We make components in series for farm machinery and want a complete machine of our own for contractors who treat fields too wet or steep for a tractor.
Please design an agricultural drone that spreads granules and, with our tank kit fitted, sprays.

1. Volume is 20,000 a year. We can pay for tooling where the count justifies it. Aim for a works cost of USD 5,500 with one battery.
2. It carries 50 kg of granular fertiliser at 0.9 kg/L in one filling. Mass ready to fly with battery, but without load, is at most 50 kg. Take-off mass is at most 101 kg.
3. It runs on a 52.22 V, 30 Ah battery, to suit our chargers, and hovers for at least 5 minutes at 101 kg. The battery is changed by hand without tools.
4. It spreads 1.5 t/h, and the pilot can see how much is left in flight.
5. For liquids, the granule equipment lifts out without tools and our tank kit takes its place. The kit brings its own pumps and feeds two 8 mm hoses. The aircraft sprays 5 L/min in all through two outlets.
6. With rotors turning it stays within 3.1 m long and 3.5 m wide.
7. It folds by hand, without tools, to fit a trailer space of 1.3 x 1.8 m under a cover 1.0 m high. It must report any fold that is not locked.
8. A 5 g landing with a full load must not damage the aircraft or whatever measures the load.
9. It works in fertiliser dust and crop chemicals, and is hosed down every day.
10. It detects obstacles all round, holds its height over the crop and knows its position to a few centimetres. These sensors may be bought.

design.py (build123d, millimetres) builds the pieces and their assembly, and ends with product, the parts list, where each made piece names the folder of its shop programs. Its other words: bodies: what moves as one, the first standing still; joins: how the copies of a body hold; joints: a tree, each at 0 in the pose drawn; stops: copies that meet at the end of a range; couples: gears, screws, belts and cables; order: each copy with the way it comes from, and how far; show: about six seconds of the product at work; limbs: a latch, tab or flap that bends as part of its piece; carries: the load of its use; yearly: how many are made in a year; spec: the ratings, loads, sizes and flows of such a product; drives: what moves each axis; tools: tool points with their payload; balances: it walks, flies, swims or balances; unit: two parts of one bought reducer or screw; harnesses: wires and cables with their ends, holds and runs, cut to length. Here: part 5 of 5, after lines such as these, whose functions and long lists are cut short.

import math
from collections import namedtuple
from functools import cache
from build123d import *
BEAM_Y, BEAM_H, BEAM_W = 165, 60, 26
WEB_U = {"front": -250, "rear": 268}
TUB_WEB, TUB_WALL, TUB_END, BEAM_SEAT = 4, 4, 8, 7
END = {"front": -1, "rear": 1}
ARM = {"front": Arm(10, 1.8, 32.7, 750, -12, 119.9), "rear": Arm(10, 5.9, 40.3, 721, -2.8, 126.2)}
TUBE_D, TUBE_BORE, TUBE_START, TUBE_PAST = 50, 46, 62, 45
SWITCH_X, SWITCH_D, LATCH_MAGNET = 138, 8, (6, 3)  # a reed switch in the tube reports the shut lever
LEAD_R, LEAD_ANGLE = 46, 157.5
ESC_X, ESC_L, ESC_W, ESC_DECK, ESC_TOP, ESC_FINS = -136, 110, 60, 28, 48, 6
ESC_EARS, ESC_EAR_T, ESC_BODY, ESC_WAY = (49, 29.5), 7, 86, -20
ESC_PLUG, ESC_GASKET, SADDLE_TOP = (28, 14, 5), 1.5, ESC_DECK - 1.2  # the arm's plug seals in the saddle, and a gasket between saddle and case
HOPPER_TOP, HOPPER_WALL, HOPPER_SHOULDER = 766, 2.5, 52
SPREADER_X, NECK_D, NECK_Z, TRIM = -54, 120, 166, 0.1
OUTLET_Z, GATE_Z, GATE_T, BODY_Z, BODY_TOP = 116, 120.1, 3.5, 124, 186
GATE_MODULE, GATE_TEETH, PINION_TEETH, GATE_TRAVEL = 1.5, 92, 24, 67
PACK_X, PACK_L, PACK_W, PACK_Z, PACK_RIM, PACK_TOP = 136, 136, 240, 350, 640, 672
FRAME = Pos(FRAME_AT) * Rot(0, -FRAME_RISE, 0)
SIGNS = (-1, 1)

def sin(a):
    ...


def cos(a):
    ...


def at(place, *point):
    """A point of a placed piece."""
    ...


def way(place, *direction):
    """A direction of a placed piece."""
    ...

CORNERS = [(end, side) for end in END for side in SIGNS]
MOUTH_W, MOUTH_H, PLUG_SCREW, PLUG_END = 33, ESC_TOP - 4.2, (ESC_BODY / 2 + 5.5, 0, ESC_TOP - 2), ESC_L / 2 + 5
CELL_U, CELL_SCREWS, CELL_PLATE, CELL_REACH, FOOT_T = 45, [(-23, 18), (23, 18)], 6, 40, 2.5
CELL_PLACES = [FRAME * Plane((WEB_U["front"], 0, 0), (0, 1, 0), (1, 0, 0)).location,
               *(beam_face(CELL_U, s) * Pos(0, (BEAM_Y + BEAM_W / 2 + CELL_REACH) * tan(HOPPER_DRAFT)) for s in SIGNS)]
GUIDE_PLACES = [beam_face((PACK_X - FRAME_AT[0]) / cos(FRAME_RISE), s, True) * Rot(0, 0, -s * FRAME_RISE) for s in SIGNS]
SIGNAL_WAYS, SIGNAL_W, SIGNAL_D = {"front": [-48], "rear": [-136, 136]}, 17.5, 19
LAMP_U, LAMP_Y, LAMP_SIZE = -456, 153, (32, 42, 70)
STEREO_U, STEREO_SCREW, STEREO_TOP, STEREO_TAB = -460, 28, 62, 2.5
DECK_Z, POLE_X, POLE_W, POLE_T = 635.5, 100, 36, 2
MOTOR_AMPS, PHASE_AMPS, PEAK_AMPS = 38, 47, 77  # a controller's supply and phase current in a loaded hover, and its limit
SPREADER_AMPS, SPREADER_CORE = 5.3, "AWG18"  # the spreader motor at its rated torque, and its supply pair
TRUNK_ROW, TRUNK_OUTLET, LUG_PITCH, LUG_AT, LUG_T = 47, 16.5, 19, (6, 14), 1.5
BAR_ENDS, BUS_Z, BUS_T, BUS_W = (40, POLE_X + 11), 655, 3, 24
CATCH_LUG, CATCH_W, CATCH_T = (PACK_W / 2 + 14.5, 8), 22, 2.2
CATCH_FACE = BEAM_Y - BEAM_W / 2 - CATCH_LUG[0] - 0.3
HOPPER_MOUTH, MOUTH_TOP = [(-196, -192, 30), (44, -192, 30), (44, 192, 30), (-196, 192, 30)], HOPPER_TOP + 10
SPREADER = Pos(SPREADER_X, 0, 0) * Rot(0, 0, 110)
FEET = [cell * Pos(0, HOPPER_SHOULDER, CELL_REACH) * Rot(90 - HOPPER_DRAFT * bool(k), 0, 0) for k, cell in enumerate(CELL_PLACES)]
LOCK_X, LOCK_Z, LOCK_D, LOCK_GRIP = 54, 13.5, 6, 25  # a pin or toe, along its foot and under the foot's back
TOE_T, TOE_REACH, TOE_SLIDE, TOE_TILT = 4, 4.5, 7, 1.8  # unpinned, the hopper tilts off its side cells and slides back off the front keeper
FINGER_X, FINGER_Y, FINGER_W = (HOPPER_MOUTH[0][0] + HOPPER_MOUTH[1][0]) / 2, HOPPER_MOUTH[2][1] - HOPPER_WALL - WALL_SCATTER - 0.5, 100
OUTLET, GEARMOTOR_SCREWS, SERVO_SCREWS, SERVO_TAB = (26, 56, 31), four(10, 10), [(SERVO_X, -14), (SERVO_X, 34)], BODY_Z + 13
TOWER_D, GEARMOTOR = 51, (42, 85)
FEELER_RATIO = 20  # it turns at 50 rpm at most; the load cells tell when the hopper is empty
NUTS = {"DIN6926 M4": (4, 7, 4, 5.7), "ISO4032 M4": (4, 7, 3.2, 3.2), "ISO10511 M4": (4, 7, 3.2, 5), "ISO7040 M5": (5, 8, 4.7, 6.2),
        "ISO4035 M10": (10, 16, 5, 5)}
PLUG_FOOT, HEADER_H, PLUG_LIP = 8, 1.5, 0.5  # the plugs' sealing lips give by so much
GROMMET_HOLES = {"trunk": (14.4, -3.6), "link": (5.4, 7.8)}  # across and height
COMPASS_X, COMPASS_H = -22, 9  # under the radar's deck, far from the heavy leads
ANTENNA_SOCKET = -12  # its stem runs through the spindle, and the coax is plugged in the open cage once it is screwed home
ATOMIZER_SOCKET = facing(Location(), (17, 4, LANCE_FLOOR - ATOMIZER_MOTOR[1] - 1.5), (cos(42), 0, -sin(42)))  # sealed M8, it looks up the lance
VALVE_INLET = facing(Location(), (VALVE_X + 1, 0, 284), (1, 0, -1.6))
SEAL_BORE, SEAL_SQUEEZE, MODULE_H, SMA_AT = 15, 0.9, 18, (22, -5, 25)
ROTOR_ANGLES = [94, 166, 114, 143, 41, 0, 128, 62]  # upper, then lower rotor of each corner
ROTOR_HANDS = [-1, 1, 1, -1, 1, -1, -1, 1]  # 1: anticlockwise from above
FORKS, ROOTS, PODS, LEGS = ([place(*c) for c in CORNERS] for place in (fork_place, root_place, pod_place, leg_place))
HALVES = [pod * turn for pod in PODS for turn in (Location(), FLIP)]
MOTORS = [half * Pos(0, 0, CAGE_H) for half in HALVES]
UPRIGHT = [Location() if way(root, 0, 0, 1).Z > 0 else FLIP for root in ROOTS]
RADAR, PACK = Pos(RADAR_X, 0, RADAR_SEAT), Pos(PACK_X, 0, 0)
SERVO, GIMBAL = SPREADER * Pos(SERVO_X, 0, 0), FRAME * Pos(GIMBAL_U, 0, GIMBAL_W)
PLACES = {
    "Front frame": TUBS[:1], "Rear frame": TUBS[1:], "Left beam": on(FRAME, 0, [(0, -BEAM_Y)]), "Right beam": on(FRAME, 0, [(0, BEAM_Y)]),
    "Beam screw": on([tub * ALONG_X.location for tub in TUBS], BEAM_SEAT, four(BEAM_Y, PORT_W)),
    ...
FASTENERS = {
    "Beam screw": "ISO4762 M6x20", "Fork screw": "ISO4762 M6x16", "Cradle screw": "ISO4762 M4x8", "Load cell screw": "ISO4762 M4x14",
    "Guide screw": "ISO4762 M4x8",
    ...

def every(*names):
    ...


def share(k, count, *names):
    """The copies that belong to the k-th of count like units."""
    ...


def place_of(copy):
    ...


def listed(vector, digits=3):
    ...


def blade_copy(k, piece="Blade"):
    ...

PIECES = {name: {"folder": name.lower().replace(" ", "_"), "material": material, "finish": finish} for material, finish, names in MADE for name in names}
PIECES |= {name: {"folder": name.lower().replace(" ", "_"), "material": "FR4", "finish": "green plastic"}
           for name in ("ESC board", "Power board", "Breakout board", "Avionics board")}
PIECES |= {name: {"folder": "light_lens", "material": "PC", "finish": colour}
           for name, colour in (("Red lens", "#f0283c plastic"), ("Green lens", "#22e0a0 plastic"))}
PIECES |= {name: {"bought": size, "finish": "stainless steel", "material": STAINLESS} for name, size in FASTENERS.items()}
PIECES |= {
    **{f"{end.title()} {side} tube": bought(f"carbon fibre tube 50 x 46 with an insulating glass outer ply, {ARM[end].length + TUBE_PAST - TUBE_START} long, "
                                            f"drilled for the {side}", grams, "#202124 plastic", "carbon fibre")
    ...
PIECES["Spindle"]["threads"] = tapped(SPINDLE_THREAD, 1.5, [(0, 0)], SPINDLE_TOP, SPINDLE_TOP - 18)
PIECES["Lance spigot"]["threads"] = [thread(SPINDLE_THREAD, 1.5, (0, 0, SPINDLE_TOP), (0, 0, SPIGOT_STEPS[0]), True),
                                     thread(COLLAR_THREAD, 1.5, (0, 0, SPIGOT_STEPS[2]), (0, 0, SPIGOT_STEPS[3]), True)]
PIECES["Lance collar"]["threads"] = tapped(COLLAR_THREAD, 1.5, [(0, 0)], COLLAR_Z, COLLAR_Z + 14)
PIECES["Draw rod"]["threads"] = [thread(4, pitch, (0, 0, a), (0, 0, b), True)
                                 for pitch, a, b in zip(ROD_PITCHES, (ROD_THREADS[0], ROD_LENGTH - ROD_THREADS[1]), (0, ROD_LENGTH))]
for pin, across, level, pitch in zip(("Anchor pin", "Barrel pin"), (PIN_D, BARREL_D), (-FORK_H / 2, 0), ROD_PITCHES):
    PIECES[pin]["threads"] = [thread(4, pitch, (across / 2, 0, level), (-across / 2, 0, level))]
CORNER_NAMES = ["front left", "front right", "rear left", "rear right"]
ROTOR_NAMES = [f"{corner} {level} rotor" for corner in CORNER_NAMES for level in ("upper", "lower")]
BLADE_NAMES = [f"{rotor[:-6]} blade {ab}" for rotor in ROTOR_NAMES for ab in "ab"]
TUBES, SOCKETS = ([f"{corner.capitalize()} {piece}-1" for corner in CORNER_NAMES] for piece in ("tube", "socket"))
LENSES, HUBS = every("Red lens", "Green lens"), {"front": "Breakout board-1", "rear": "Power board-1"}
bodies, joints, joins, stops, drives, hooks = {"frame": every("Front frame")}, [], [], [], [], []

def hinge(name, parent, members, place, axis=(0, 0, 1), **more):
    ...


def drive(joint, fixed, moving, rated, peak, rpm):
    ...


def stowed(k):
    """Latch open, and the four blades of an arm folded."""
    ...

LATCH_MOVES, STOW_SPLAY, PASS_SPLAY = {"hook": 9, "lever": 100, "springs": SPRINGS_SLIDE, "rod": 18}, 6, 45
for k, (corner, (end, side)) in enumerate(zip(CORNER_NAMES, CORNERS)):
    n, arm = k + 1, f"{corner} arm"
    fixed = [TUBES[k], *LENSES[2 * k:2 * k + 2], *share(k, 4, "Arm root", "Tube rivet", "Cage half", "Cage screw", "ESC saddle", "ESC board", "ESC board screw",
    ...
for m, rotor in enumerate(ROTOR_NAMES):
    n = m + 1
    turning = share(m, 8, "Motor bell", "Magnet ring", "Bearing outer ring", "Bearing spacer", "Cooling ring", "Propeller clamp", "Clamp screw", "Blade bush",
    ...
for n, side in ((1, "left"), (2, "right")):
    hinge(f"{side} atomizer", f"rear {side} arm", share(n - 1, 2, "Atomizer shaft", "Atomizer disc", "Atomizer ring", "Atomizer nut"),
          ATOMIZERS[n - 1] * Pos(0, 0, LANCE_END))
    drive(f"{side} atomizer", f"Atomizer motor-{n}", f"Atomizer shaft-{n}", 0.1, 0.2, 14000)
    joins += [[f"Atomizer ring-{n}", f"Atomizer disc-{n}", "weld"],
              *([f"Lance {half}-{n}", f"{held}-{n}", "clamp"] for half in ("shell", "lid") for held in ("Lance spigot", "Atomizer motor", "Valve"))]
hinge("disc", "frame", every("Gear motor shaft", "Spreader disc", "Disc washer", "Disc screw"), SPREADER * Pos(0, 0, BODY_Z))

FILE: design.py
hinge("feeler", "frame", every("Feeler shaft", "Feeler seal", "Feeler", "Feeler screw"), SPREADER * Pos(0, 0, BODY_Z + GEARMOTOR[1]))
hinge("gate", "frame", every("Gate"), SPREADER * Pos(0, 0, GATE_Z), range=[0, GATE_TRAVEL])
hinge("gate pinion", "frame", every("Servo shaft", "Gate pinion"), SERVO * Pos(0, 0, BODY_Z))
hinge("camera tilt", "frame", every("Camera"), PLACES["Camera"][0], (0, 1, 0), range=[-82, 28])
# The disc turns clockwise from above, which tightens its screw
drive("disc", "Gear motor-1", "Gear motor shaft-1", 1.9, 3.5, 1000)
drive("gate", "Servo-1", "Servo shaft-1", 1.8, 5.2, 12)
drive("camera tilt", "Gimbal-1", "Camera-1", 0.03, 0.06, 15)
bodies |= {"battery": every("Battery case", "Battery lid", "Cell block", "Receptacle", "Bus bar", "Bus screw", "Battery screw", "Handle", "Handle screw"),
           "hopper lid": every("Hopper lid")}
CATCH_OPEN, FINGER_OPEN, CATCH_ROOT = 4.5, 9, PACK_RIM + 0.5 - GUIDE_PLACES[0].position.Z
catches = [{"name": f"{side} battery catch", "of": guide, "box": [[-CATCH_W, CATCH_ROOT, 0], [CATCH_W, CATCH_ROOT + 60, 30]],
            "at": listed(at(place_of(guide), 0, CATCH_ROOT, CATCH_FACE - CATCH_T / 2)), "axis": listed(way(place_of(guide), -1, 0, 0)),
            "range": [0, CATCH_OPEN]} for side, guide in zip(("left", "right"), every("Battery guide"))]
fingers = [{"name": f"{side} lid finger", "of": "Hopper lid-1", "at": [FINGER_X, s * (FINGER_Y - 0.8), MOUTH_TOP], "axis": [-s, 0, 0],
            "range": [0, FINGER_OPEN], "box": [[FINGER_X + e * (FINGER_W / 2 + 1), s * FINGER_Y + e * 4.5, MOUTH_TOP - 14 + e * 13.5] for e in SIGNS]}
           for side, s in zip(("left", "right"), SIGNS)]
# A hand holds battery and lid only on their way; at home their catches and fingers do
joints += [{"name": "battery", "type": "slide", "on": "frame", "moves": "battery", "at": [PACK_X, 0, PACK_RIM], "axis": [0, 0, 1], "range": [0, 320],
            "comes_out": True, "holds_by": "hand", "after": {limb["name"]: CATCH_OPEN for limb in catches}},
           {"name": "hopper lid", "type": "slide", "on": "frame", "moves": "hopper lid", "at": [FINGER_X, 0, MOUTH_TOP], "axis": [0, 0, 1], "range": [0, 60],
            "comes_out": True, "holds_by": "hand", "after": {limb["name"]: FINGER_OPEN for limb in fingers}}]  # the pull itself bends the fingers
joins += [*([foot, cell, "rests"] for foot, cell in zip(every("Front foot", "Side foot"), every("Load cell"))),
          *([pin, foot, "snap"] for pin, foot in zip(every("Lock pin"), every("Side foot"))),
          *([shoe, f"Skid-{k // 2 + 1}", "clamp"] for k, shoe in enumerate(every("Skid shoe"))),
          ["Gate pinion-1", "Servo shaft-1", "glue"], ["Cell block-1", "Battery case-1", "glue"],
          *([grommet, f"{end} frame-1", "press"] for grommet, end in zip(every("Grommet"), ("Front", "Rear", "Rear"))), ["Radome-1", "Radar base-1", "glue"],
          *([grommet, f"{end.title()} frame-1", "press"] for grommet, (end, _) in zip(every("Trunk grommet"), CORNERS)),
          *([terminal, HUBS[end], "solder"] for terminal, (end, _) in zip(every("Trunk terminal"), CORNERS)),
          *([blade, "Terminal block-1", "overmould"] for blade in every("Contact blade")),
          *([c, "Terminal block-1", "glue"] for c in every("Data header", "Inlet gasket")),
          *([c, HUBS["rear"], "solder"] for c in every("Contact blade", "Data header")),
          *([membrane, "Nose hood-1", "glue"] for membrane in every("Vent membrane")), ["Compass-1", "Radar base-1", "glue"],
          *([lens, f"Lamp-{k // 2 + 1}", "glue"] for k, lens in enumerate(every("Lamp lens")))]


def put(members, direction=(0, 0, 1), travel=80):
    """Steps that bring copies in one by one, each from a direction of its own coordinates."""
    return [{"put": [c], "from": listed(way(place_of(c), *direction), 6), "travel": travel} for c in (every(members) if isinstance(members, str) else members)]


def fasten(members, deep=0):
    """Screws, nuts and pins come along their own axes."""
    members = every(members) if isinstance(members, str) else members
    size = FASTENERS[members[0].rpartition("-")[0]]
    return put(members, travel=14 if size in NUTS else float(size.split("x")[1]) + 3 + deep)


def unit(name, steps, direction=(0, 0, 1), travel=80, **more):
    """A group built aside, which comes in from a direction of its first copy."""
    first = steps[0]["put"]
    move = more or {"from": listed(way(place_of(first[0]), *direction), 6), "travel": travel}
    return [{"group": name, "steps": [{"put": first}, *steps[1:]]}, {"put": ["@" + name], **move}]


def through_bell(screw, m):
    """Off its hole, under the nearest window of the bell as it stands, and out; the fitter turns the bell instead."""
    spot, off = (MOTORS[m].inverse() * place_of(screw)).position, (ROTOR_ANGLES[m] + 45) % 90 - 45
    moves = [(0, 0, 30), *[spot.rotate(Axis.Z, off) - spot] * bool(off), (0, 0, 70)]
    return {"put": [screw], "path": [listed(way(MOTORS[m], *move)) for move in moves]}


def motor_steps(m):
    """A motor is pressed together and balanced on the bench, and goes onto its cage and off it whole."""
    def of(*names):
        return share(m, 8, *names)
    bearings = [dict(step, put=[outer, inner]) for step, outer, inner in zip(put(of("Bearing outer ring")), of("Bearing outer ring"), of("Bearing inner ring"))]
    motor = [*put(of("Motor base", "Spindle", "Stator")), *put(of("Circlip")[:1], DOWN),
             *unit(f"bell {m + 1}", [*put(of("Motor bell", "Magnet ring"), DOWN), bearings[0], *put(of("Bearing spacer", "Bearing sleeve")), bearings[1]]),
             *put(of("Circlip")[1:])]
    return [*unit(f"motor {m + 1}", motor), *(through_bell(screw, m) for screw in of("Motor screw")), *put(of("Cooling ring"))]


def propeller_steps(m):
    def of(*names):
        return share(m, 8, *names)
    return [*put(of("Bearing spring", "Blade bush")), *put(of("Blade washer")[::2]),
            *(step for b in (2 * m, 2 * m + 1) for step in unit(BLADE_NAMES[b], put([blade_copy(b, "Blade core"), blade_copy(b)]), (0, 0, 1 - 2 * (m % 2)))),
            *put(of("Blade washer")[1::2]), *put(of("Blade spring"), DOWN),
            *put(of("Propeller clamp")), *fasten(of("Clamp screw")), *fasten(of("Blade bolt"))]


def arm_steps(k):
    def of(*names):
        return share(k, 4, *names)

    def lance(*names):
        return share(k - 2, 2, *names)
    steps = [*unit(f"arm {k + 1}", [*put(of("Arm root") + [TUBES[k]], AHEAD), *put(of("Tube rivet", "Pivot bush", "Latch switch"), travel=15)], AHEAD),
             *put(of("Hinge spacer")[:1], (0, -way(UPRIGHT[k], 0, 1, 0).Y, 0), 40), *put(of("Hinge spacer")[1:], (0, way(UPRIGHT[k], 0, 1, 0).Y, 0), 40),
             *put(of("Pivot pin", "Anchor pin")), *fasten(of("Pivot screw", "Anchor screw")),
             *unit(f"rod {k + 1}", put(of("Draw rod", "Rod nut"), travel=20), travel=90),
             *put([of("Latch washer")[0], *of("Latch springs"), of("Latch washer")[1]], travel=25),
             *unit(f"lever {k + 1}", put(of("Latch lever", "Barrel pin", "Latch magnet")), AHEAD, 30),
             *put(of("Latch keeper"), AHEAD, 640), *put(of("Keeper rivet", "Tube insert"), travel=25),
             *put(of("Cage half")), *fasten(of("Cage screw"), 30),
             *motor_steps(2 * k), *motor_steps(2 * k + 1), *propeller_steps(2 * k), *propeller_steps(2 * k + 1), *put(of("Hub cap"))]
    if k < 2:
        steps += put(share(k, 2, "Link antenna"))
    else:
        steps += [*put(lance("Lance spigot", "Lance collar")), *put(lance("Lance shell"), (0, -1, 0)),
                  dict(put(lance("Atomizer motor"), ASIDE)[0], put=lance("Atomizer motor", "Atomizer shaft")), *put(lance("Valve"), ASIDE),
                  *put(lance("Lance lid"), ASIDE), *fasten(lance("Lance screw")),
                  *unit(f"atomizer {k - 1}", put(lance("Atomizer disc", "Atomizer ring"), DOWN)), *fasten(lance("Atomizer nut"))]
    steps += put(of("Arm plug"), travel=30)
    for m in (2 * k, 2 * k + 1):
        steps += unit(f"controller {m + 1}", [*put(share(m, 8, "ESC saddle", "ESC gasket", "ESC board")), *fasten(share(m, 8, "ESC board screw"))])
        steps += unit(f"case {m + 1}", [*put([f"ESC case-{m + 1}", LENSES[m]]), *put([f"Gap pad-{m + 1}"], DOWN)])
    return [*steps, {"put": of("Cable seal"), "in_place": "opened"}, *fasten(of("ESC screw")), *put(of("Phase plug"), AHEAD, 20), *fasten(of("Plug screw")),
            *put(of("Pod cover"), ASIDE), *fasten(of("Pod screw"))]


def pan_path(end):
    """Down off the end frame, then out between the legs."""
    return [listed(way(FRAME, END[end] * out, 0, -down)) for out, down in ((0, 40), (12, 30), (240, 0))]


def under_front_foot(bolt):
    """Down out of the foot's channel, then forward, away from the belly."""
    return {"put": [bolt], "path": [listed(way(place_of(bolt), 0, 0, 20)), listed(way(FRAME, -120, 0, 0))]}


def through_mouth(nut):
    """Off its bolt, across to the middle of the hopper, and up."""
    place = place_of(nut)
    return {"put": [nut], "path": [listed(way(place, 0, 0, 40)), listed((FINGER_X - place.position.X, -place.position.Y, 0)), [0, 0, 260]]}


def off_front_keeper():
    """The hopper's way out: tilted on the front cell's button until the side feet are free, back off the front keeper, up, and past the front frame."""
    back = way(FRAME * Rot(0, -TOE_TILT, 0), TOE_SLIDE, 0, 0)
    return {"turn": {"at": listed(at(FEET[0], 0, -5, FOOT_T)), "axis": [0, -1, 0], "angle": TOE_TILT},
            "path": [listed(back), listed(way(FRAME, 0, 0, 8)), [30, 0, 198], [0, 0, 520]]}


def together(names, direction):
    return dict(put(names[0], direction)[0], put=every(*names))


DOWN, AHEAD, ASIDE = (0, 0, -1), (1, 0, 0), (0, 1, 0)
ORDER = [
    {"put": ["Front frame-1"]}, *put(every("Left beam", "Right beam", "Rear frame"), AHEAD), *fasten("Beam screw"),
    *put(every("Grommet", "Fork dowel")), *put("Trunk grommet", travel=20), *put("Hinge fork", ASIDE), *fasten("Fork screw"),
    *put(every("Hose coupling", "Payload socket")), *fasten("Coupling screw"),
    *put(every("Load cell", "Hopper keeper")), *fasten("Load cell screw"), *put("Arm cradle", AHEAD),
    *fasten("Cradle screw"), *put("Cradle liner", travel=26), *put("Battery guide"), *fasten("Guide screw", 35),
    *unit("landing gear", [*put(["Skid-1"]), *put(every("Tee shell")[::2], (0, -1, 0), 30), *put("Crossbar"), *put(every("Tee shell")[1::2], (0, -1, 0), 30),
                           {"put": ["Skid-2"], "from": [-1, 0, 0], "travel": 30},
                           *put("Tee lid", ASIDE, 30), *fasten("Tee bolt"), *fasten("Tee nut"),
                           *({"put": [shoe], "in_place": "opened"} for shoe in every("Skid shoe")), *fasten("Shoe bolt"), *fasten("Shoe nut"),
                           *put(SOCKETS, DOWN, 100), *fasten("Leg bolt"), *fasten("Leg nut")], path=[[0, 0, -100]]), *fasten("Socket screw"),
    *put(every("Radio module", "RTK receiver", "Height radar", "Board post")), *fasten("Module screw"), *fasten("Height radar screw"),
    *unit("breakout board", put(every("Breakout board") + every("Trunk terminal")[:2]), DOWN),
    *unit("power board", [*put(every("Power board") + every("Trunk terminal")[2:]),
                          *unit("inlet", [{"put": every("Contact blade")}, *put(every("Terminal block", "Data header", "Inlet gasket"))], ASIDE)], DOWN),
    *fasten("Inlet screw"), *put("Board brace"), *fasten("Board screw"), *fasten("Lug screw"),
    *(step for k in range(4) for step in arm_steps(k)),
    *unit("avionics", [*put(every("Avionics tray", "Damper")), *put(every("Avionics lid", "Avionics board"), DOWN), *fasten("Avionics screw")], travel=50),
    *fasten("Tray screw"),
    *unit("nose hood", [*put(every("Nose hood", "Vent membrane"), travel=20), *put("Stereo camera", AHEAD, 30), *fasten("Stereo screw"),
                        *unit("radar", [*put(every("Radar base", "Radar")), *fasten("Radar screw"), *put("Compass", DOWN), *put("Radome", travel=100)]),
                        *fasten("Radar base screw")], travel=140),
    *unit("nose pan", [*put(every("Nose pan", "Lamp", "Lamp lens")), *fasten("Lamp screw"),
                       together(["Gimbal", "Camera"], DOWN), *fasten("Gimbal screw")], path=pan_path("front")), *fasten(share(0, 2, "Pan screw")),
    *unit("spreading set", [*put("Hopper"), *({"put": [foot], "path": [listed(way(cell, 0, -3, -2)), listed(way(cell, 300, 0, 0))]}
                                              for foot, cell in zip(every("Front foot", "Side foot"), CELL_PLACES)),
                            *map(under_front_foot, every("Foot bolt")[:2]), *fasten(every("Foot bolt")[2:]),
                            *map(through_mouth, every("Foot nut")), *unit("spreader", [
        *put("Spreader base"), *put("Gate"), together(["Gear motor", "Gear motor shaft", "Feeler shaft"], (0, 0, 1)), *fasten("Gear motor screw"),
        *unit("outlet", [*put("Spreader body"), together(["Servo", "Servo shaft"], (0, 0, 1)), *fasten("Servo screw"), *put("Gate pinion", DOWN),
                         {"put": every("Collar nut"), "from": [0, 0, 1], "travel": 20}], travel=GEARMOTOR[1] + 25), *fasten("Spreader screw"),
        *put(every("Feeler seal", "Feeler")), *fasten("Feeler screw"), *put(every("Spreader disc", "Disc washer"), DOWN), *fasten("Disc screw")], DOWN),
        *fasten("Collar bolt")], **off_front_keeper()), *put("Lock pin", travel=LOCK_GRIP + 10),
    *unit("tail hood", [*put(every("Tail hood", "RTK antenna")), *fasten("RTK nut")], path=[[0, 0, 110]]), {"put": ["Tail pan-1"], "path": pan_path("rear")},
    *fasten(share(1, 2, "Pan screw")), *fasten("Hood screw", 100), *put("Hopper lid"),
    *unit("battery", [*put(every("Battery case", "Cell block", "Receptacle", "Bus bar"), travel=320), *fasten("Bus screw"),
                      *unit("battery lid", [*put(every("Battery lid", "Handle")), *fasten("Handle screw")]), *fasten("Battery screw")], travel=450)]


# ---------------------------------------------------------------- wiring
# 52.22 V, 304 A in a loaded hover and 616 A for seconds: cell block (fuse, power switch and its button, which cuts all drives) > bus bars > receptacle
#   > contact blades > power board. J2 to J5 > rear controllers, 38 A each in hover and limited to 77 A, fused at 80 A.
#   J6, J7 > trunks on M6 lugs, 76 and 154 A each, fused at 160 A > breakout board J2 to J5 > front controllers, fused at 80 A.
#   Each controller drives its motor on three leads, without encoder or brake, and its own light. It measures the phase currents and its bridge's heat.
#   Fused at 5 A: J8, J9 > atomizer motors. Fused at 8 A: J10 > spreader motor. Fused at 2 A: breakout J10 > avionics board.
# 12 V, 1 A a converter. Power board: gate servo; load cells, RTK receiver and height radar. Breakout board: radar and compass; radio, stereo camera and
#   front load cell. Avionics board: gimbal and lamps, and 5 V and 3.3 V for its chips.
# With the spreader fitted, the spray tank and its pumps are off the aircraft, and the hoses end at shut couplings.
# Each controller takes its throttle on an isolated PWM pair of its own. CAN A is the second way, and brings back current, heat and each arm's latch switch:
#   one screened line from the avionics board, out and back through each arm in turn, to its terminator on the power board. Nothing else is on it.
# CAN B serves the battery's gauge, the sensors, gimbal and radio; CAN C the atomizers, the spreader motor and the servo.
def pt(place, *point):
    return listed(at(place, *point), 2)


def aim(place, *direction):
    return listed(way(place, *direction).normalized(), 4)


def bay(end, side):
    """x from an end frame's web toward its cover, y toward a side, z up."""
    def point(x, y, z):
        return pt(FRAME, WEB_U[end] + END[end] * x, side * y, z)

    def direction(x, y, z):
        return aim(FRAME, END[end] * x, side * y, z)
    return point, direction


def socket(board, ref, **more):
    return {"board": board, "ref": ref, **more}


def lead(copy, point, out, by="lead", **more):
    return {"on": copy, "by": by, "at": pt(place_of(copy), *point), "out": aim(place_of(copy), *out), **more}


def lugs(k):
    """A trunk's two ring lugs; plus is the one nearer the middle of the board."""
    (end, side), terminal = CORNERS[k], f"Trunk terminal-{k + 1}"
    return {f"{end} {pole}": lead(terminal, (LUG_AT[0], -s * END[end] * side * LUG_PITCH / 2, LUG_AT[1]), (0, 0, 1), "ring M6",
                                  row=aim(place_of(terminal), 1, 0, 0)) for pole, s in zip(("plus", "minus"), SIGNS)}


def beam_grommets(k, hole_name):
    """The holds at both ends of a side beam."""
    places = {end: (grommet, place_of(grommet)) for end, grommet in zip(END, every("Trunk grommet")[k::2])}
    return {end: {"by": grommet, "at": pt(place, 0, GROMMET_HOLES[hole_name][1], BEAM_SEAT / 2), "along": aim(FRAME, -1, 0, 0)}
            for end, (grommet, place) in places.items()}


def pair(plus, a, b, size, amps, pins=(1, 1)):
    return [[net, f"{a}.{pins[0] + k}", f"{b}.{pins[1] + k}", f"{size} silicone {colour}", amps]
            for k, (net, colour) in enumerate(((plus, "red"), ("GND", "black")))]


def bus(name, a, b, pins=(3, 3)):
    nets = ("VIDEO_P", "VIDEO_N") if name == "VIDEO" else (f"CAN{name}_H", f"CAN{name}_L")
    return [[net, f"{a}.{pins[0] + k}", f"{b}.{pins[1] + k}", f"AWG26 PTFE {colour}", 0.05] for k, (net, colour) in enumerate(zip(nets, ("yellow", "green")))]


def cores(a, b, *rows):
    """Signal wires from rows of net, pin at a, pin at b."""
    return [[net, f"{a}.{p}", f"{b}.{q}", f"AWG26 PTFE {colour}", 0.05] for (net, p, q), colour in zip(rows, CORE_COLOURS[2:] * 3)]


def jacketed(size, d, wires, kind="twisted-pair", supply=None):
    """Wires between the same two ends as one cable of twisted pairs; supply: the size of a heavier first pair."""
    (a, _), (b, _) = (end.split(".") for end in wires[0][1:3])
    colours = [f"{colour} {supply}" if supply and k < 2 else colour for k, colour in enumerate(CORE_COLOURS * 2)]
    cores = [[net, start.split(".")[1], end.split(".")[1], colour, amps] for (net, start, end, _, amps), colour in zip(wires, colours)]
    return {"kind": f"{len(cores)}x{size} {kind} cable", "d": d, "from": a, "to": b, "cores": cores}


def harness(name, kind, after, ends, runs, holds=(), **more):
    """Each None in a run takes the next of that kind's cut lengths."""
    lengths = iter(CUT_LENGTHS.get(kind, ()))
    runs = [run if isinstance(run, dict) else {"via": run} for run in runs]
    HARNESSES.append({"name": name, "after": after, "ends": ends, "holds": dict(holds),
                      "runs": [dict(run, via=[next(lengths, 0) if v is None else v for v in run["via"]]) for run in runs], **more})


def sensor_lead(name, after, board, ref, end, points, rail="+12V", amps=0.2, video=False, holds=()):
    wires = pair(rail, "board", "unit", "AWG26", amps) + bus("B", "board", "unit") + bus("VIDEO", "board", "unit", (5, 5)) * video
    harness(name, name.removesuffix(" left").removesuffix(" right").lower(), after, {"board": socket(board, ref, keyed="length"), "unit": end},
            [["board", None, *points, "unit"]], holds, cables=[jacketed("AWG26", 3.6 if video else 3, wires)])


CUT_LENGTHS = {"front arm": [84, 110, 85, 76, 286, 305, 75, 81, 81, 120, 280], "rear arm": [84, 110, 75, 71, 290, 280, 75, 81, 81, 590], "hose": [1345],
               "phases": [76], "trunk": [158, 525, 158, 76, 62, 76, 62], "bus link": [175, 525, 175], "load cell": [235, 91, 52], "load cell front": [145],
               "rtk antenna": [250], "rtk receiver": [85], "height radar": [115], "radio": [85], "lamp": [135], "gimbal": [130], "mast": [115, 65, 57],
               "stereo camera": [140], "avionics link": [85], "throttle link": [110], "battery data": [80], "payload feed": [245, 53],
               "spreader": [102, 111, 90, 150, 125]}
CORE_COLOURS = ["red", "black", "yellow", "green", "orange", "brown", "blue", "white"]
HARNESSES, SCREENED, COAX = [], "screened twisted-pair", {"kind": "coax RG178", "d": 1.8}
for k, (end, side) in enumerate(CORNERS):
    (spot, toward), pod, lower, hub, left = bay(end, side), PODS[k], MOTORS[2 * k + 1], HUBS[end], side < 0
    outer, inner = ("J2", "J3") if left == (end == "rear") else ("J5", "J4")
    ends = {"feed a": socket(hub, outer, keyed="length"), "feed b": socket(hub, inner, keyed="length"),
            "signal": socket(hub, "J8" if left else "J9", keyed="length"),
            "latch": lead(f"Latch switch-{k + 1}", (SWITCH_D / 2, 0, TUBE_D / 2 - 7.5), (1, 0, 0)),
            **{f"esc {ab}": dict(lead(f"Arm plug-{m + 1}", (ESC_WAY - ESC_PLUG[0] / 2, 0, PLUG_FOOT + 6), (-1, 0, 0), "mould"), on=f"ESC board-{m + 1}",
                                 drawn=f"Arm plug-{m + 1}", fitted_in_place=True) for ab, m in zip("ab", (2 * k, 2 * k + 1))}}
    holds = {"fan": {"at": spot(62, 124, 0), "along": toward(-0.5, 1, 0)},
             "seal": {"by": f"Cable seal-{k + 1}", "at": pt(FORKS[k], 0, 0, 0), "along": aim(FORKS[k], 0, 1, 0), "after": f"Cable seal-{k + 1}"},
             "branch": {"at": pt(ROOTS[k], SWITCH_X + 70, 0, 0), "along": aim(pod, 1, 0, 0)},
             "split": {"at": pt(pod, ESC_X - 110, 0, 6), "along": aim(pod, 1, 0, 0)}}
    runs = [["feed a", None, spot(100, 84, -4), "fan"], ["feed b", None, spot(92, 62, -10), "fan"],
            {"via": ["signal", None, spot(76, 84, 16), "fan"], "cover": "sleeve"},
            {"via": ["fan", None, "seal", None, pt(ROOTS[k], 8, 6, 0), pt(ROOTS[k], 150, 0, 0), "branch", None, "split"], "cover": "braid"},
            {"via": ["latch", None, "branch"], "cover": "twisted"}, ["split", None, "esc a"], ["split", None, "esc b"]]
    wires = [w for ab in "ab" for w in pair(f"FEED_{(outer, inner)[ab == 'b']}>VBAT", f"feed {ab}", f"esc {ab}", "AWG10", MOTOR_AMPS)]
    wires += cores("latch", "esc a", ("LATCH", 1, 9), ("GND", 2, 10)) + cores("esc a", "esc b", ("CANA_H", 5, 5), ("CANA_L", 6, 6))
    commands = [jacketed("AWG26", 2.9, cores("signal", f"esc {ab}", (f"CANA{k + j}_H>CANA_H", 4 * j + 1, 3), (f"CANA{k + j}_L>CANA_L", 4 * j + 2, 4),
                                             (f"PWM{2 * k + j + 1}>PWM", 4 * j + 3, 7), ("GND>PWM_RETURN", 4 * j + 4, 8)), SCREENED)
                for j, ab in enumerate("ab")]
    if end == "front":
        ends |= {"radio": lead("Radio module-1", (-side * SMA_AT[0], *SMA_AT[1:]), (0, 0, 1), "SMA", keyed="side"),
                 "antenna": lead(f"Link antenna-{k + 1}", (0, 0, ANTENNA_SOCKET), (0, 0, -1), "SMA", after=f"Link antenna-{k + 1}",
                                 row=aim(lower, 1, 2, 0))}  # the spanner comes through a side window of the cage
        runs += [["radio", None, spot(58, 50, -22), spot(66, 96, -14), "fan"], ["split", None, pt(pod, -156, 0, 12), pt(pod, -30, 0, 8), "antenna"]]
    else:
        ends["atomizer"] = lead(f"Atomizer motor-{k - 1}", ATOMIZER_SOCKET.position, way(ATOMIZER_SOCKET, 0, 0, 1), "M8 4", fitted_in_place=True)
        runs += [{"cover": "sleeve", "via": ["split", None, pt(pod, -156, 0, 12), pt(pod, -20, 0, 6), pt(lower, 5, 0, -20), pt(lower, 5, 0, 190),
                                             pt(lower, -20, 7, 219), "atomizer"]}]
        wires += pair("ATOMIZER_L" if left else "ATOMIZER_R", "signal", "atomizer", "AWG22", 2.9, (11, 1)) + bus("C", "signal", "atomizer", (9, 3))
        level = -11.5 * way(FORKS[k], 0, 0, 1).Z
        harness(f"Hose {CORNER_NAMES[k]}", "hose", f"Lance collar-{k - 1}",
                {"coupling": lead(f"Hose coupling-{k - 1}", (-side * 16, -32, 10), (-side, 0, 0), "fitting"),
                 "valve": {"on": f"Valve-{k - 1}", "by": "fitting", "at": pt(lower * VALVE_INLET, 0, 0, 9), "out": aim(lower * VALVE_INLET, 0, 0, 1)}},
                [["coupling", None, pt(FORKS[k], -70, 16, level), pt(FORKS[k], -8, 40, level), pt(pod, 90 - ARM[end].length, 0, -15), pt(pod, -50, 0, -15),
                  pt(lower, -2, 0, -5), pt(lower, -2, 0, 192), pt(lower, -30, -3, 238), "valve"]],
                cables=[{"kind": "PU hose 8x5.5 white", "d": 8, "from": "coupling", "to": "valve"}])
    harness(f"Arm {CORNER_NAMES[k]}", f"{end} arm", f"Hub cap-{k + 1}" if end == "front" else f"Lance collar-{k - 1}", ends, runs, holds, wires=wires,
            cables=commands + [{**COAX, "from": "radio", "to": "antenna"}] * (end == "front"))
for m, half in enumerate(HALVES):
    harness(f"Phases {ROTOR_NAMES[m]}", "phases", f"@controller {m + 1}",
            {"esc": dict(lead(f"Phase plug-{m + 1}", (PLUG_END, 0, (ESC_DECK + MOUTH_H) / 2), (1, 0, 0), "mould"), on=f"ESC board-{m + 1}",
                         drawn=f"Phase plug-{m + 1}", fitted_in_place=True),
             "motor": lead(f"Stator-{m + 1}", (LEAD_R * cos(LEAD_ANGLE), LEAD_R * sin(LEAD_ANGLE), -1), (0, 0, -1))},
            [{"via": ["esc", None, pt(half, -54, 32, 14), "motor"], "cover": "braid"}],
            wires=[[net, f"esc.{k + 1}", f"motor.{k + 1}", "AWG10 silicone black", PHASE_AMPS] for k, net in enumerate("UVW")])

for k, (side, name) in enumerate(zip(SIGNS, ("left", "right"))):
    (nose, _), (tail, _) = bay("front", side), bay("rear", side)
    bend, ends = [(62, 76, -16), (40, 140, -8)], lugs(k) | lugs(k + 2)
    forks = {f"{end} fork": {"at": spot(88, 49, -16), "along": toward(-1, 1, 0)} for end in END for spot, toward in [bay(end, side)]}
    harness(f"Trunk {name}", "trunk", "Board screw-10", ends,
            [{"via": ["rear fork", None, *(tail(*p) for p in bend), "rear", None, "front", None, *(nose(*p) for p in bend[::-1]), "front fork"],
              "dressed": True, "cover": "sleeve"}, *([lug, None, lug.split()[0] + " fork"] for lug in ends)], beam_grommets(k, "trunk") | forks,
            wires=[[net, f"rear {pole}.1", f"front {pole}.1", f"AWG6 silicone {colour}", 2 * MOTOR_AMPS]
                   for net, pole, colour in ((f"TRUNK_J{7 - k}>VBAT", "plus", "red"), ("GND", "minus", "black"))])
    sensor_lead(f"Load cell {name}", "Board screw-10", HUBS["rear"], ("J12", "J15")[k], lead(f"Load cell-{k + 2}", (-side * 16, 35, 5), (-side, 0, 0)),
                [tail(60, 50, 24), tail(22, 126, 23), tail(2, SIGNAL_WAYS["rear"][1] + 2, SIGNAL_W + 4), tail(-24, 143, 28), "aft", None, "fore", None],
                amps=0.05, holds={hold: {"by": "tape", "on": f"{name.title()} beam-1", "at": tail(x, BEAM_Y, BEAM_H / 2 + 2), "along": aim(FRAME, -1, 0, 0)}
                                  for hold, x in (("aft", -70), ("fore", -160))})
    harness(f"RTK antenna {name}", "rtk antenna", "Board screw-10",
            {"receiver": lead("RTK receiver-1", (side * SMA_AT[0], *SMA_AT[1:]), (0, 0, 1), "SMA", keyed="side"),
             "antenna": lead(f"RTK antenna-{k + 1}", (0, 0, -10), (0, 0, -1), "SMA", keyed="side")},
            [["receiver", None, tail(58, 50, -22), tail(104, 104, -10), tail(100, 112, 40), tail(62, 120, 62), "antenna"]],
            cables=[{**COAX, "from": "receiver", "to": "antenna"}])
    harness(f"Lamp {name}", "lamp", "Lamp screw-2",
            {"board": socket("Avionics board-1", f"J{3 + k}", keyed="side"), "lamp": lead(f"Lamp-{k + 1}", (LAMP_SIZE[0], 0, 8), (1, 0, 0))},
            [["board", None, nose(140, 100, -24), nose(146, 134, -14), "lamp"]],
            wires=[[net, f"board.{j + 1}", f"lamp.{j + 1}", f"AWG26 silicone {colour}", 0.33]
                   for j, (net, colour) in enumerate((("+12V", "red"), ("LAMP_RETURN", "black")))])
(nose, _), (tail, _) = bay("front", 1), bay("rear", 1)
bend = [(62, -70, 16), (40, -130, 14)]
linked = ["CANA2_H", "CANA2_L", "CANB_H", "CANB_L", "CANC_H", "CANC_L", *(net for m in range(5, 9) for net in (f"PWM{m}", "GND"))]
harness("Bus link", "bus link", "Board screw-10", {"nose": socket(HUBS["front"], "J11", keyed="length"), "tail": socket(HUBS["rear"], "J11", keyed="length")},
        [["tail", None, *(tail(*p) for p in bend), "rear", None, "front", None, *(nose(*p) for p in bend[::-1]), "nose"]], beam_grommets(0, "link"),
        cables=[jacketed("AWG28", 5, cores("tail", "nose", *((net, n, n) for n, net in enumerate(linked, 1))), SCREENED)])
sensor_lead("RTK receiver", "Board screw-10", HUBS["rear"], "J13", lead("RTK receiver-1", (-8, 8, MODULE_H), (0, 0, 1)), [tail(62, -10, 12)])
sensor_lead("Height radar", "Board screw-10", HUBS["rear"], "J14", lead("Height radar-1", (49.6, 0, 12), (1, 0, 0)), [tail(82, 0, -38), tail(80, 2, 4)],
            amps=0.33)
sensor_lead("Load cell front", "Board screw-10", HUBS["front"], "J12", lead("Load cell-1", (16, 30, 16), (1, 0, 0)),
            [nose(56, 36, 24), nose(2, -SIGNAL_WAYS["front"][0], SIGNAL_W)], amps=0.05)
sensor_lead("Radio", "Board screw-10", HUBS["front"], "J13", lead("Radio module-1", (0, 8, MODULE_H), (0, 0, 1)), [nose(62, 0, 12)], amps=0.5, video=True)
sensor_lead("Gimbal", "Gimbal screw-2", "Avionics board-1", "J2", lead("Gimbal-1", (0, 0, 0), (0, 0, 1)), [nose(172, -28, -24)], amps=0.33, video=True)
harness("Mast", "mast", "@nose hood",
        {"board": socket(HUBS["front"], "J14", keyed="length"), "radar": lead("Radar-1", (0, 0, 0), (0, 0, -1)),
         "compass": lead("Compass-1", (COMPASS_X + 5, 0, -COMPASS_H), (0, 0, -1))},
        [["board", None, nose(124, 34, 22), nose(156, 12, 36), "foot"], ["foot", None, "radar"], ["foot", None, "compass"]],
        {"foot": {"at": pt(RADAR, 0, 0, -2), "along": [0, 0, 1]}},
        cables=[jacketed("AWG26", 3, pair("+12V_RADAR", "board", name, "AWG26", amps, (first, 1)) + bus("B", "board", name, (first + 2, 3)))
                for name, amps, first in (("radar", 0.83, 1), ("compass", 0.03, 5))])
sensor_lead("Stereo camera", "@nose hood", HUBS["front"], "J15", lead("Stereo camera-1", (STEREO_U + 8, -10, 52), (1, 0, 0)),
            [nose(124, -34, 22), nose(176, -20, 46)], amps=0.25)
harness("Avionics link", "avionics link", "Tray screw-4",
        {"hub": socket(HUBS["front"], "J10", keyed="wired pin to pin"), "avionics": socket("Avionics board-1", "J1", keyed="wired pin to pin")},
        [{"via": ["hub", None, nose(76, 52, -6), "avionics"], "cover": "twisted"}],
        wires=pair("AVIONICS>VBAT", "hub", "avionics", "AWG24", 0.4) + bus("A0", "hub", "avionics") + bus("B", "hub", "avionics", (5, 5))
        + bus("VIDEO", "hub", "avionics", (7, 7)))
throttles = [*(f"PWM{m}" for m in range(1, 9)), "GND", "GND", "CANC_H", "CANC_L"]
harness("Throttle link", "throttle link", "Tray screw-4",
        {"hub": socket(HUBS["front"], "J16", keyed="wired pin to pin"), "avionics": socket("Avionics board-1", "J5", keyed="wired pin to pin")},
        [{"via": ["hub", None, nose(76, -36, -6), "avionics"], "cover": "twisted"}],
        wires=cores("hub", "avionics", *((net, n, n) for n, net in enumerate(throttles, 1))))
harness("Battery data", "battery data", "Bus screw-4",
        {"gauge": lead("Cell block-1", (20, 0, BUS_Z - 4), (0, 0, 1), "JST GH 4", row=[0, 1, 0]),
         "contacts": lead("Receptacle-1", (POLE_X - 12, 0, BUS_Z - 4), (-1, 0, 0))},
        [{"via": ["gauge", None, pt(PACK, 44, 0, BUS_Z + 8), "contacts"], "cover": "twisted"}],
        wires=cores("gauge", "contacts", *((net, n, n) for n, net in enumerate(("CANB_H", "CANB_L", "GND", "SEATED"), 1))))


def spreader_wires(a, b, c, pins):
    return pair("SPREADER", a, b, SPREADER_CORE, SPREADER_AMPS) + bus("C", a, b) + pair("+12V_GATE", a, c, "AWG24", 0.7, (5, pins)) + bus("C", a, c, (7, pins + 2))


harness("Payload feed", "payload feed", "Board screw-10",
        {"board": socket(HUBS["rear"], "J10", keyed="length", amps=8.5),  # Micro-Fit contacts for AWG18, two of them loaded
         "socket": lead("Payload socket-1", (16, -32, -10), (1, 0, 0))},
        [["board", None, tail(56, 70, 13), tail(26, 120, 15), tail(2, SIGNAL_WAYS["rear"][1] - 1, SIGNAL_W - 2), tail(-18, 139, 10), tail(-30, 146, -24),
          "beam", None, "socket"]], {"beam": {"by": "tape", "on": "Right beam-1", "at": tail(-68, BEAM_Y - 6, -BEAM_H / 2 - 3.2),
                                              "along": aim(FRAME, -1, 0, 0)}},
        cables=[jacketed("AWG22", 6, spreader_wires("board", "socket", "socket", 5), supply=SPREADER_CORE)])
harness("Spreader", "spreader", "Gear motor screw-4",
        {"plug": lead("Payload socket-1", (0, -48, -8), (0, -1, 0), "M17 8", after="@spreading set"),
         "motor": lead("Gear motor-1", (0, -GEARMOTOR[0] / 2, BODY_Z + 10), (0, -1, 0)), "servo": lead("Servo-1", (0, -10, BODY_Z + 30), (0, -1, 0))},
        [{"via": ["plug", None, "upper", None, "lower", None, [44, 136, 214], "split"], "cover": "braid"}, ["split", None, "motor"], ["split", None, "servo"]],
        {**{name: {"by": "tape", "on": "Hopper-1", "after": "Collar bolt-2", "at": [42.5, 138.5, z], "along": [0, 0, -1]}
            for name, z in (("upper", 370), ("lower", 260))}, "split": {"at": [42, 112, 180], "along": [0, -0.6, -0.8]}},
        cables=[jacketed("AWG22", 4.8, spreader_wires("plug", "motor", "servo", 1)[:4], supply=SPREADER_CORE),
                jacketed("AWG22", 4, spreader_wires("plug", "motor", "servo", 1)[4:])])
TURNS = 3
RUNNING = {name: 360 * TURNS * hand * (1 - 2 * (m % 2)) for m, (name, hand) in enumerate(zip(ROTOR_NAMES, ROTOR_HANDS))}
RUNNING |= {"disc": -360 * TURNS, "left atomizer": 360 * TURNS, "right atomizer": -360 * TURNS}
STOWED = {joint: value for k in range(4) for joint, value in stowed(k).items()}
FURLED = {joint: value + RUNNING.get(joint, 0) for joint, value in STOWED.items() if joint.split()[-1] not in LATCH_MOVES}
UNLATCHING = [{f"{corner} {name}": value for corner in CORNER_NAMES} for name, value in LATCH_MOVES.items()]
FOLDS = [{f"{end} {side} arm": ARM[end].fold for side in ("left", "right")} for end in END]
product = {
    "name": "Coaxial agricultural drone with spreader", "yearly": 20000, "pieces": PIECES, "bodies": bodies, "joins": joins, "joints": joints, "stops": stops,
    "limbs": catches + fingers + hooks,
    "couples": [{"follows": "gate pinion", "drive": "gate", "ratio": -GATE_TEETH / PINION_TEETH, "between": ["Gate pinion-1", "Gate-1"]},
                {"follows": "feeler", "drive": "disc", "ratio": 1 / FEELER_RATIO, "between": ["Feeler shaft-1", "Gear motor shaft-1"], "unit": True}],
    "drives": drives, "balances": True, "tools": [{"on": "Hopper-1", "at": [-110, 0, 520], "payload_kg": 50}],
    "carries": [{"on": ["Hopper-1"], "newtons": 490}],
    "harnesses": HARNESSES, "order": ORDER,
    "show": [{"move": {**RUNNING, "camera tilt": -60, "gate": GATE_TRAVEL}, "light": True, "seconds": 2.8, "steady": True},
             {"move": {**FURLED, "camera tilt": 0, "gate": 0}, "seconds": 0.8},
             *({"move": move, "seconds": 0.2} for move in UNLATCHING), *({"move": fold, "seconds": 1} for fold in FOLDS)],
    "spec": {"grams": 50000, "volts": 52.22,
             "loads": [{"on": cage, "newtons": 248, "way": [0, 0, 1]} for cage in every("Cage half")[::4]],  # a quarter of the 101 kg at take-off
             "flows": [{"of": "dry granules", "in": [SPREADER_X, 0, HOPPER_TOP - 20], "out": pt(SPREADER, sum(OUTLET[:2]) / 2, 0, OUTLET_Z + 2),
                        "open": {"gate": GATE_TRAVEL}, "shut": {"gate": 0}, "bore": 25}]}}
